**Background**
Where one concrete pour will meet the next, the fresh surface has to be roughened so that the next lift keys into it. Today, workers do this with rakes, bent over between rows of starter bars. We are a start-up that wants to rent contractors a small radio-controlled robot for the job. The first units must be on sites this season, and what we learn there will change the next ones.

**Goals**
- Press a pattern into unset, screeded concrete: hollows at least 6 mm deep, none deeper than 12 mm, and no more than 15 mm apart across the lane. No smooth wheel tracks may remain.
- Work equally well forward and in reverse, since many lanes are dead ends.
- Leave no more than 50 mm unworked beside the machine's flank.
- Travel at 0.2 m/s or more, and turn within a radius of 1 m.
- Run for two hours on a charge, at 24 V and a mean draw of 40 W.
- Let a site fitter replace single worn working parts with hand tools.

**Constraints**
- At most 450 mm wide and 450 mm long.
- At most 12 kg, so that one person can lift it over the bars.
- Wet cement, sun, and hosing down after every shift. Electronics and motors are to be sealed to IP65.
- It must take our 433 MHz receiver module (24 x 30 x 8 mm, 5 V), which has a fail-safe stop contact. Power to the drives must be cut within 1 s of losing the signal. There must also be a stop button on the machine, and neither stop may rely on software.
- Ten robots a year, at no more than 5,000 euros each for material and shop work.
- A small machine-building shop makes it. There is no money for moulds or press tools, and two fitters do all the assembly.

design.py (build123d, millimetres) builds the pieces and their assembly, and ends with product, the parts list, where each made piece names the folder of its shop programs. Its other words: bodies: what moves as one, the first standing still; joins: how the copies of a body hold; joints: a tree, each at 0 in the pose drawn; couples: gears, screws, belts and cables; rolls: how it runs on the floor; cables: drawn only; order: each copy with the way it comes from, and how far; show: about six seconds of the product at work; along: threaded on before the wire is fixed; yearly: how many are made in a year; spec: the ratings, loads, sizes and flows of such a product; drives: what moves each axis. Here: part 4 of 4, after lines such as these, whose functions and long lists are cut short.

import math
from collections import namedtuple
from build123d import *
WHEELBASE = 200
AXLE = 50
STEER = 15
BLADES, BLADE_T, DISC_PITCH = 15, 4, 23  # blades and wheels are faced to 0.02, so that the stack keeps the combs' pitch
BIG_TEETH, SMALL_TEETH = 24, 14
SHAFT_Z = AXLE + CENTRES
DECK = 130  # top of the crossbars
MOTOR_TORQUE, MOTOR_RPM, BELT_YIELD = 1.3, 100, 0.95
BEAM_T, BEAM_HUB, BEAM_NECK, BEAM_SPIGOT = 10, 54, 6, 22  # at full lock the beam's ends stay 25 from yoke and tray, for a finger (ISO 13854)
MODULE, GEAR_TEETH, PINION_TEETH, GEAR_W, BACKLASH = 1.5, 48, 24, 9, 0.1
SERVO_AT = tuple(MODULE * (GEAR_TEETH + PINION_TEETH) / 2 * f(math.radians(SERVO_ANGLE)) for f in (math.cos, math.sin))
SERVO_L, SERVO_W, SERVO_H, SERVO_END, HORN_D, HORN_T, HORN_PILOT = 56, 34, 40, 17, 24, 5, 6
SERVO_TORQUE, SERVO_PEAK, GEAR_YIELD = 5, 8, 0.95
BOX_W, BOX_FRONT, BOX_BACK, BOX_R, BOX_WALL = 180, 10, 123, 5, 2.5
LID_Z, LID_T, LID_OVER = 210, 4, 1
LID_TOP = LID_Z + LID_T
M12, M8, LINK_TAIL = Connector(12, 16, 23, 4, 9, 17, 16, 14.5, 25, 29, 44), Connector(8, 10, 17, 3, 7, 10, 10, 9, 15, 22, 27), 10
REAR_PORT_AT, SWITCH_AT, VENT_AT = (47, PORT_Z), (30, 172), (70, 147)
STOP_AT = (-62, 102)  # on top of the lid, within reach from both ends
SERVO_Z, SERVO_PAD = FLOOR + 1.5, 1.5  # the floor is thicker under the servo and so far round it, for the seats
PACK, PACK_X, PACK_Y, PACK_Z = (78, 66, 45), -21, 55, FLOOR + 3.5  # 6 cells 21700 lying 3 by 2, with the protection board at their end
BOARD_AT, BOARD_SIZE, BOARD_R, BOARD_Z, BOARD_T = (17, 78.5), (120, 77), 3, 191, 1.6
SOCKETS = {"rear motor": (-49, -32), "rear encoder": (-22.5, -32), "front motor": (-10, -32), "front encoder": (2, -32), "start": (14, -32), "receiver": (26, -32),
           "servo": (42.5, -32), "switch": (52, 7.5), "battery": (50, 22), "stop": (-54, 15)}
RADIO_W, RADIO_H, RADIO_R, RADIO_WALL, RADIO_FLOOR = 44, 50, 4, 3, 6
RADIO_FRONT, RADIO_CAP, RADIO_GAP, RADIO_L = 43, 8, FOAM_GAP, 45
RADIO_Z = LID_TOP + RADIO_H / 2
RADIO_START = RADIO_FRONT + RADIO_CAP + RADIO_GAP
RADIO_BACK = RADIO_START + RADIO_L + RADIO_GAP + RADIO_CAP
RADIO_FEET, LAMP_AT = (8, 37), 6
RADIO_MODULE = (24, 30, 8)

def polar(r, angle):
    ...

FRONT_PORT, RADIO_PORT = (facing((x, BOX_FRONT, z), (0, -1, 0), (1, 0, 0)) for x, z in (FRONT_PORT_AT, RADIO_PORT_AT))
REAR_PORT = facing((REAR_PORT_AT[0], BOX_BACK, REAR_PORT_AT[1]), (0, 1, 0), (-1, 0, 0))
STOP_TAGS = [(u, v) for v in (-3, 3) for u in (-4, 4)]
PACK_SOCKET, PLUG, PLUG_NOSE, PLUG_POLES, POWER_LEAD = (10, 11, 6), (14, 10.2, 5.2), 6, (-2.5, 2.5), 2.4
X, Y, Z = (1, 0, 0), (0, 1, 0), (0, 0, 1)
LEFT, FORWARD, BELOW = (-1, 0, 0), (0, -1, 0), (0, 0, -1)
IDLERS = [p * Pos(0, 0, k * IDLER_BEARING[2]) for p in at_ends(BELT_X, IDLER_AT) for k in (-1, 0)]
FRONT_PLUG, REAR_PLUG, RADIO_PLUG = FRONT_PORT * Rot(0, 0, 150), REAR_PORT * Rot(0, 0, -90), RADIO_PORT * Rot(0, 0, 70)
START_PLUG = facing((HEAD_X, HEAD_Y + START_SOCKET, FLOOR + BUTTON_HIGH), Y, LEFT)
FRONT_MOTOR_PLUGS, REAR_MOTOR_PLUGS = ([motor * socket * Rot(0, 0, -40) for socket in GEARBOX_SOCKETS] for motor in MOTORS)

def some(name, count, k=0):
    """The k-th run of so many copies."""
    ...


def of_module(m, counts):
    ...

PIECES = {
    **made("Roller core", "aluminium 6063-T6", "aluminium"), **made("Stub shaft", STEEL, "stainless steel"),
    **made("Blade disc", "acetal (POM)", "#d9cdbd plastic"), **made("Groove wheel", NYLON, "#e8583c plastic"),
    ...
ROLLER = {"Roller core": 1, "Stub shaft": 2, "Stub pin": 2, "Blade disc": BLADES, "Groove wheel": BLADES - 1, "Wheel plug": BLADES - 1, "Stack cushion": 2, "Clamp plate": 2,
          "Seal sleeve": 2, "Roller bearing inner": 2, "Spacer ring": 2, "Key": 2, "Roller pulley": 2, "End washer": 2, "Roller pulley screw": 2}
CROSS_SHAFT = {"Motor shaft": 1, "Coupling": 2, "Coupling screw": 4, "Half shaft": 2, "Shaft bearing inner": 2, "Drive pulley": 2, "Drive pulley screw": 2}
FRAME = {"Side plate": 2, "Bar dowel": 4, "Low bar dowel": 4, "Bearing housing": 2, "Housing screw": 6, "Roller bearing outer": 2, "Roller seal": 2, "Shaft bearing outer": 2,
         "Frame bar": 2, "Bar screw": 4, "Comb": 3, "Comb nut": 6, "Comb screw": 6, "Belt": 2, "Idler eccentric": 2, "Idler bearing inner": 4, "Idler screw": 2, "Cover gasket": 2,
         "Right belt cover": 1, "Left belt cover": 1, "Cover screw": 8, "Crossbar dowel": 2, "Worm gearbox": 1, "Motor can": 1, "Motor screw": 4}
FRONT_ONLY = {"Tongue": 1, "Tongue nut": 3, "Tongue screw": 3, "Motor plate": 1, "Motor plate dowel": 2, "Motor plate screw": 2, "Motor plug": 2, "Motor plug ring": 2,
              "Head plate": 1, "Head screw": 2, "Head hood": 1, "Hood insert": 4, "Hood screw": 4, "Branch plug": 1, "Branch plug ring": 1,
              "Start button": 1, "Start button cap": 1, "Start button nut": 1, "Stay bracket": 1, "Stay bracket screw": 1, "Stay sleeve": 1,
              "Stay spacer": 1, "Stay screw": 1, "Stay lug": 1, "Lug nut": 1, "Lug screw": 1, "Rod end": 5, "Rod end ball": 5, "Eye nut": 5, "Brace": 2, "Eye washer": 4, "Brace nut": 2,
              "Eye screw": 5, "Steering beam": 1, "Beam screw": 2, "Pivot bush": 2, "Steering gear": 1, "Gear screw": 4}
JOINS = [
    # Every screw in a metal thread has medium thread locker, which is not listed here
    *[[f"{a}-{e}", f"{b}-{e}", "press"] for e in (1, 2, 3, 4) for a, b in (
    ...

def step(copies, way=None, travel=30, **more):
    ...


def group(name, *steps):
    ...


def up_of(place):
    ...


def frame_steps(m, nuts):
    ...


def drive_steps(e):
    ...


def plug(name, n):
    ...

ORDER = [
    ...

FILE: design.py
    group("steering unit", step("Tray-1"), step(["Yoke dowel-1", *some("Crossbar dowel", 2, 1)], BELOW), step(some("Guide dowel", 2), Z),
          step("@box", Z, 60), step(some("Box screw", 4), BELOW),
          step(["Servo O ring-1", *some("Servo screw O ring", 4)], path=[[0, 0, 3], [0, 8, 0], [0, 0, 80]]),
          step(["Servo case-1", "Servo horn-1"], path=[[0, 0, 8], [0, 1, 0], [0, 0, 80]]), step(some("Servo screw", 4), BELOW),
          step("@beam", BELOW), step("Pinion-1", BELOW), step(some("Pinion screw", 4), BELOW), step("@yoke", BELOW, 40), step("Steering pin-1", Z, 90),
          step(some("Yoke screw", 4), BELOW, 40), step("Pin washer-1", BELOW), step("Pin nut-1", BELOW),
          step("@carrier", BELOW), step(some("Carrier washer", 3), BELOW), step(some("Carrier screw", 3), BELOW),
          step("@rail 1", BELOW), step("@rail 2", BELOW), step(some("Rail screw", 4), BELOW)),
    group("front cap", step("Receiver front cap-1"), step(some("Receiver insert", 2, 1), Y), step("@receiver socket", FORWARD), step("Receiver socket nut-1", Y)),
    group("rear cap", step("Receiver rear cap-1"), step("@aerial", Y), step("Aerial nut-1", FORWARD)),
    group("receiver", step("Receiver shell-1"), step(some("Receiver insert", 2), BELOW), step("Link lamp-1", path=[[0, 0, -8], [0, -20, 0]]), step("Radio module-1", path=[[0, 0, 2], [0, -50, 0]]),
          step("Receiver gasket-1", FORWARD), step("Receiver gasket-2", Y), step("@front cap", FORWARD), step("@rear cap", Y), step(some("Receiver tie screw", 2), Y, 65)),
    group("lid", step("Lid-1"), step(some("Foot O ring", 2), Z), step("@receiver", Z), step(some("Receiver foot screw", 2), BELOW),
          step("@stop", Z), step("Stop button nut-1", BELOW)),
    group("pack", step("Battery pack-1"), step("Pack plug-1", X, 10)),
    group("door", step("Battery door-1"), step(["Pack pad-1", "Door gasket-1"], X), step(some("Door screw", 2), LEFT), step(some("Door screw retainer", 2), X)),
    *frame_steps(1, some("Tray nut", 2) + some("Corner nut", 2, 1)),
    step("@steering unit", Z, 60), step(some("Tray washer", 2), Z), step(some("Tray screw", 2), Z),
    step(some("Corner washer", 2, 1), FORWARD), step(some("Corner screw", 2, 1), FORWARD),
    step("@rear motor", Y, 70), step(some("Motor foot screw", 2), Z), *drive_steps(2), *drive_steps(3),
    step("@front module", FORWARD, 80), step(some("Beam screw", 2), Z), step("Eye washer-2", X), step("Eye washer-4", LEFT), step(some("Eye screw", 4)[1::2], Z),
    step("Control board-1", path=[[0, 0, 2], [0, -7, 0], [0, 0, 40]]), step(some("Board screw", 5), Z), step("@pack", LEFT, 72), step("@door", LEFT, 15),
    step("Lid gasket-1", Z), step("@lid", Z), step(some("Lid screw", 8), Z), step(plug("Receiver plug", 1), FORWARD, 15),
    *[step(plug("Motor plug", n), Z, 12) for n in (1, 2)], *[step(plug("Branch plug", n), Z, 12) for n in (2, 3)],
    step(plug("Radio plug", 1), FORWARD, 12), step(plug("Drive plug", 1), FORWARD, 12), step(plug("Drive plug", 2), Y, 12),
]

# ---------------------------------------------------------------- electrics
# Rails: BAT 24 V class (18 to 25.2 V) from the pack, 10 A, through fuse F1 and the main switch. VM, the same, 9 A peak, from BAT through the 10 A relay K1 and transistor Q2,
#        which closes after K1 and charges the capacitors with under 3 A. CTRL, 0.5 A, from BAT through the resetting fuse F2, for converter U1.
#        +5 V, 1 A, from U1, also for K1's 5 V coil, 71 mA, which so pulls in on a flat pack and in a hot box.
#        +3.3 V, 0.25 A, from regulator U6, for the inertial sensor U5 on the board, whose bus has level shifters.
# Front and rear motor: 1.5 A rated, limited to 3 A; bridges U3 and U4 on VM; two cores of 0.34 mm2 each, on three poles each of an M12 plug.
#        Each module has a splitter lead from that plug to M8 plugs: 3 poles for the motor, 4 for its encoder, and in front 4 for the start button.
#        No brakes: the worms hold, and the bridges short the motors.
# Front and rear encoder: +5 V, two Hall channels each, to controller U2; four cores each, through the same splitters.
# Steering servo: VM through the 4 A fuse F3, 3 A peak, its own driver and absolute encoder on a one-wire bus to U2; two cores of 0.34 mm2 and two contacts for each pole, 6 A.
# Stop button: one opening contact lies in the coil lead of K1 and the other in the gate lead of Q2. Either cuts VM and with it all three drives; U2 reads the button and VM.
# Radio stop: the receiver's stop contact feeds K1's coil and, through Q5, holds Q2 on. It opens on the transmitter's stop button, or after 0.5 s without radio,
#        and cuts VM without U2. So whoever drives the robot has a stop in hand on every side of it; the transmitter is left out
# Pack and main switch: two leads of 1.5 mm2 each, in screw terminals. All else is plugged (JST XH, 3 A).
# Start button: filtered input of U2, through the front splitter; it is needed only after switching on and after the stop button.
# Receiver: +5 V, a serial line and the stop contact, four cores and an M8 plug; it feeds the link lamp. After a radio stop, the transmitter starts the drives again.
# What U2 does is up to its firmware, which is no part of this design
BOARD_TOP = BOARD_Z + BOARD_T
TERMINAL_Z, ARCH_TOP, MODULE_TOP = BOARD_TOP + 4, LID_Z - 1.5, LID_TOP + RADIO_FLOOR + RADIO_MODULE[2]
MOTOR_LEAD, SIGNAL_LEAD, START_LEAD, WIRES = 4, 3.5, 3, 2.2  # jackets, and the loose wires inside the box
CABLE_BEND, LOOP_BEND, BUNDLE_R = 3.25, 5, 2.2  # in diameters, at rest and in the steering's loop; three leads side by side


def cable(d, *corners, on_front=0, bend=CABLE_BEND, finish="black rubber"):
    """Runs straight from corner to corner, and bends round each. So many corners, counted from its start, move with the front module."""
    spots, r = [Vector(p) for p in corners], bend * d
    ways = [(b - a).normalized() for a, b in zip(spots, spots[1:])]
    through = [(0, spots[0], ways[0])]
    for k, (corner, a, b) in enumerate(zip(spots[1:], ways, ways[1:]), 1):
        turn, inward = math.radians(a.get_angle(b)), (b - a * a.dot(b)).normalized()
        start, count = corner - a * r * math.tan(turn / 2), math.ceil(turn / (math.pi / 6))
        for angle in (turn * n / count for n in range(count + 1)):
            through.append((k, start + (a * math.sin(angle) + inward * (1 - math.cos(angle))) * r, a * math.cos(angle) + inward * math.sin(angle)))
    through.append((len(ways), spots[-1], ways[-1]))
    return {"d": d, "finish": finish, "through": [["front frame" if k < on_front else "rear frame", list(p), list(way)] for k, p, way in through]}


def into_socket(name, u=0, top=ARCH_TOP):
    """From above, into the pole that lies so far behind the socket's middle."""
    x, y = BOARD_AT[0] + SOCKETS[name][0], BOARD_AT[1] + SOCKETS[name][1] + u
    return (x, y, top), (x, y, BOARD_TOP)


def into_terminal(name, way, far, u):
    """Level, from so far along way, into the pole u from the middle."""
    pole = Vector(BOARD_AT[0] + SOCKETS[name][0] + u * way[1], BOARD_AT[1] + SOCKETS[name][1] + u * way[0], TERMINAL_Z)
    return pole + Vector(way) * far, pole


def into_plug(plug, size, far, k=None):
    """From so far off, into an angled plug, as the k-th of its three leads."""
    u, v = (0, 0) if k is None else polar(BUNDLE_R, 120 * k)
    return [(plug * Pos(size.arm + x, u, size.bend + v)).position for x in (far, 0)]


def leaving(point, way, far):
    return Vector(point), Vector(point) + Vector(way) * far


def from_port(port, far, u=0):
    return leaving((port * Pos(u, 0, -LINK_TAIL)).position, up_of(port), -far)


def from_motor_plug(k, far):
    return leaving((FRONT_MOTOR_PLUGS[k] * Pos(0, 0, M8.long)).position, Z, far)


def from_branch_plug(place, far):
    return into_plug(place, M8, far)[::-1]


def from_switch(v):
    return leaving((BOX_W / 2 - BOX_WALL - 21.5, SWITCH_AT[0], SWITCH_AT[1] + v), LEFT, 9)


def from_pack(u, far):
    return leaving((PACK_X - PACK[0] + PACK_SOCKET[0] - PLUG_NOSE, PACK_Y + u, PACK_Z + PACK[2] + 3), X, PLUG_NOSE + PLUG[0] + far)


def from_stop(k, far):
    return leaving((STOP_AT[0] + STOP_TAGS[k][0], STOP_AT[1] + STOP_TAGS[k][1], LID_TOP - 24), BELOW, far)


CABLES = [
    # the front module's three leads: a loop from their M8 plugs that ends near the steering axis
    cable(MOTOR_LEAD, *from_motor_plug(0, 25), *into_plug(FRONT_PLUG, M12, 35, 2), on_front=2, bend=LOOP_BEND),
    cable(SIGNAL_LEAD, *from_motor_plug(1, 26), *into_plug(FRONT_PLUG, M12, 34, 1), on_front=2, bend=LOOP_BEND),
    cable(START_LEAD, *from_branch_plug(START_PLUG, 10), (-26, -60, 220), *into_plug(FRONT_PLUG, M12, 20, 0), on_front=3),
    # rear motor and encoder
    cable(MOTOR_LEAD, *from_branch_plug(REAR_MOTOR_PLUGS[0], 14), (47, 184, 139), *into_plug(REAR_PLUG, M12, 18, 2)),
    cable(SIGNAL_LEAD, *from_branch_plug(REAR_MOTOR_PLUGS[1], 12), (52, 178, 144), *into_plug(REAR_PLUG, M12, 13, 1)),
    # receiver: its lead, and inside it the wires of socket, aerial and lamp
    cable(SIGNAL_LEAD, *leaving((0, RADIO_FRONT - M12.long, RADIO_Z), FORWARD, 14), *into_plug(RADIO_PLUG, M8, 24)),
    *[cable(d, *leaving((0, y, RADIO_Z), Y, far), (0, y + far, MODULE_TOP)) for d, y, far in ((2.5, RADIO_FRONT + LINK_TAIL, 18), (1.2, RADIO_BACK - 8, -14))],
    *[cable(1, *leaving((u, RADIO_START + LAMP_AT, LID_TOP + RADIO_H - RADIO_WALL - 5), BELOW, 5), *leaving((4 * u, RADIO_START + 11, MODULE_TOP), Z, 12)[::-1], finish=colour)
      for u, colour in ((-1.2, "red rubber"), (1.2, "black rubber"))],
    # inside the box
    *[cable(WIRES, *from_port(port, 11, u), (x, 31, ARCH_TOP), *into_socket(name))
      for name, port, u, x in (("front motor", FRONT_PORT, -3, 13), ("front encoder", FRONT_PORT, 0, 19), ("start", FRONT_PORT, 3, 25), ("receiver", RADIO_PORT, 0, 40))],
    cable(WIRES, *from_port(REAR_PORT, 6, 2), (45, 65, 182), (-14, 33, 183), (-14, 33, ARCH_TOP), *into_socket("rear motor")),
    cable(WIRES, *from_port(REAR_PORT, 6, -2), (49, 61, 182), (-5, 31, 182), (-5, 31, ARCH_TOP), *into_socket("rear encoder")),
    cable(WIRES, *leaving((48, 31, SERVO_Z + SERVO_H), Z, ARCH_TOP - SERVO_Z - SERVO_H), *into_socket("servo")),
    cable(POWER_LEAD, *from_switch(9), (57, 30, 198), (82, 34, TERMINAL_Z), *into_terminal("switch", X, 13, -2.5), finish="red rubber"),
    cable(POWER_LEAD, *from_switch(-9), (57, 22, 197), (85, 27, TERMINAL_Z), *into_terminal("switch", X, 16, 2.5), finish="red rubber"),
    # the stop button's leads hang in a loop, so that the lid can be lifted to unplug them
    *[cable(1.3, *from_stop(k, far), (-48, 98.75 + u, LID_TOP - 24 - far), (-48, 98.75 + u, 206), *into_socket("stop", u, 206), finish="yellow rubber")
      for k, (far, u) in enumerate(((15, -3.75), (11, -1.25), (15, 1.25), (11, 3.75)))],
    # the pack's leads lie in a loop, so that it comes out far enough to be unplugged
    cable(POWER_LEAD, *from_pack(PLUG_POLES[0], 14), (-56, 30, 198), (-76, 30, 204), (-72, 70, 205), (-20, 74, 205), (44, 110, 203), *into_terminal("battery", Y, 13, -2.5), finish="red rubber"),
    cable(POWER_LEAD, *from_pack(PLUG_POLES[1], 17), (-52, 26, 198), (-80, 26, 204), (-75, 73, 205), (-21, 77, 205), (43, 114, 202), *into_terminal("battery", Y, 16, 2.5)),
]

BELT_RATIO, GEAR_RATIO = BIG_TEETH / SMALL_TEETH, GEAR_TEETH / PINION_TEETH
ROLLER_TORQUE = round(MOTOR_TORQUE * BELT_RATIO * BELT_YIELD, 1)
HALVES = (("front", -WHEELBASE / 2), ("rear", WHEELBASE / 2))

product = {
    "name": "Concrete joint roughening robot",
    "yearly": 10,
    "pieces": PIECES,
    "bodies": {
        "rear frame": of_module(1, FRAME),
        "front frame": of_module(0, FRAME) + of_module(0, FRONT_ONLY),
        **{f"{half} roller": of_module(m, ROLLER) for m, (half, y) in enumerate(HALVES)},
        **{f"{half} cross shaft": of_module(m, CROSS_SHAFT) for m, (half, y) in enumerate(HALVES)},
        **{f"idler {e + 1}": some("Idler bearing outer", 2, e) for e in range(4)},
        "steering pinion": ["Servo horn-1", "Pinion-1", *some("Pinion screw", 4)],
    },
    "joins": JOINS,
    "joints": [
        {"name": "steering", "type": "hinge", "on": "rear frame", "moves": "front frame", "at": [0, 0, DECK - BEAM_T], "axis": Z, "range": [-STEER, STEER]},
        {"name": "steering pinion", "type": "hinge", "on": "rear frame", "moves": "steering pinion", "at": [*SERVO_AT, SERVO_Z], "axis": Z},
        *[{"name": f"{half} {what}", "type": "hinge", "on": f"{half} frame", "moves": f"{half} {what}", "at": [0, y, z], "axis": X}
          for half, y in HALVES for what, z in (("roller", AXLE), ("cross shaft", SHAFT_Z))],
        *[{"name": f"idler {e + 1}", "type": "hinge", "on": f"{HALVES[e // 2][0]} frame", "moves": f"idler {e + 1}", "at": list(IDLERS[2 * e + 1].position), "axis": X} for e in range(4)],
    ],
    "couples": [
        {"follows": "steering pinion", "drive": "steering", "ratio": -GEAR_RATIO, "between": ["Pinion-1", "Steering gear-1"]},
        *[{"follows": f"{HALVES[e // 2][0]} cross shaft", "drive": f"{HALVES[e // 2][0]} roller", "between": [f"Drive pulley-{e + 1}", f"Roller pulley-{e + 1}"], "belt": f"Belt-{e + 1}"} for e in range(4)],
        *[{"follows": f"idler {e + 1}", "drive": f"{HALVES[e // 2][0]} roller", "between": [f"Idler bearing outer-{2 * e + 1}", f"Roller pulley-{e + 1}"], "belt": f"Belt-{e + 1}", "crossed": True} for e in range(4)],
    ],
    "drives": [
        *[{"joint": f"{half} roller", "by": [f"Worm gearbox-{m + 1}", f"Motor shaft-{m + 1}"], "rated": ROLLER_TORQUE, "peak": 2 * ROLLER_TORQUE, "speed": round(6 * MOTOR_RPM / BELT_RATIO), "brake": False}
          for m, (half, y) in enumerate(HALVES)],
        {"joint": "steering", "by": ["Servo case-1", "Servo horn-1"], "rated": SERVO_TORQUE * GEAR_RATIO * GEAR_YIELD, "peak": SERVO_PEAK * GEAR_RATIO * GEAR_YIELD, "speed": 30, "brake": False},
    ],
    "rolls": {"along": FORWARD, "wheels": [[f"{half} roller", *some("Blade disc", BLADES, m), *some("Groove wheel", BLADES - 1, m)] for m, (half, y) in enumerate(HALVES)]},
    "cables": CABLES,
    "order": ORDER,
    "show": [{"move": {"roll": 300}, "seconds": 1.8}, {"move": {"roll": 450, "steering": STEER}, "seconds": 1.2},
             {"move": {"roll": 700, "steering": -STEER}, "seconds": 1.8}, {"move": {"roll": 900, "steering": 0}, "seconds": 1.2}],
    "spec": {"grams": 9000, "volts": 24, "watts": 40, "ip": 65, "run_hours": 2},
}
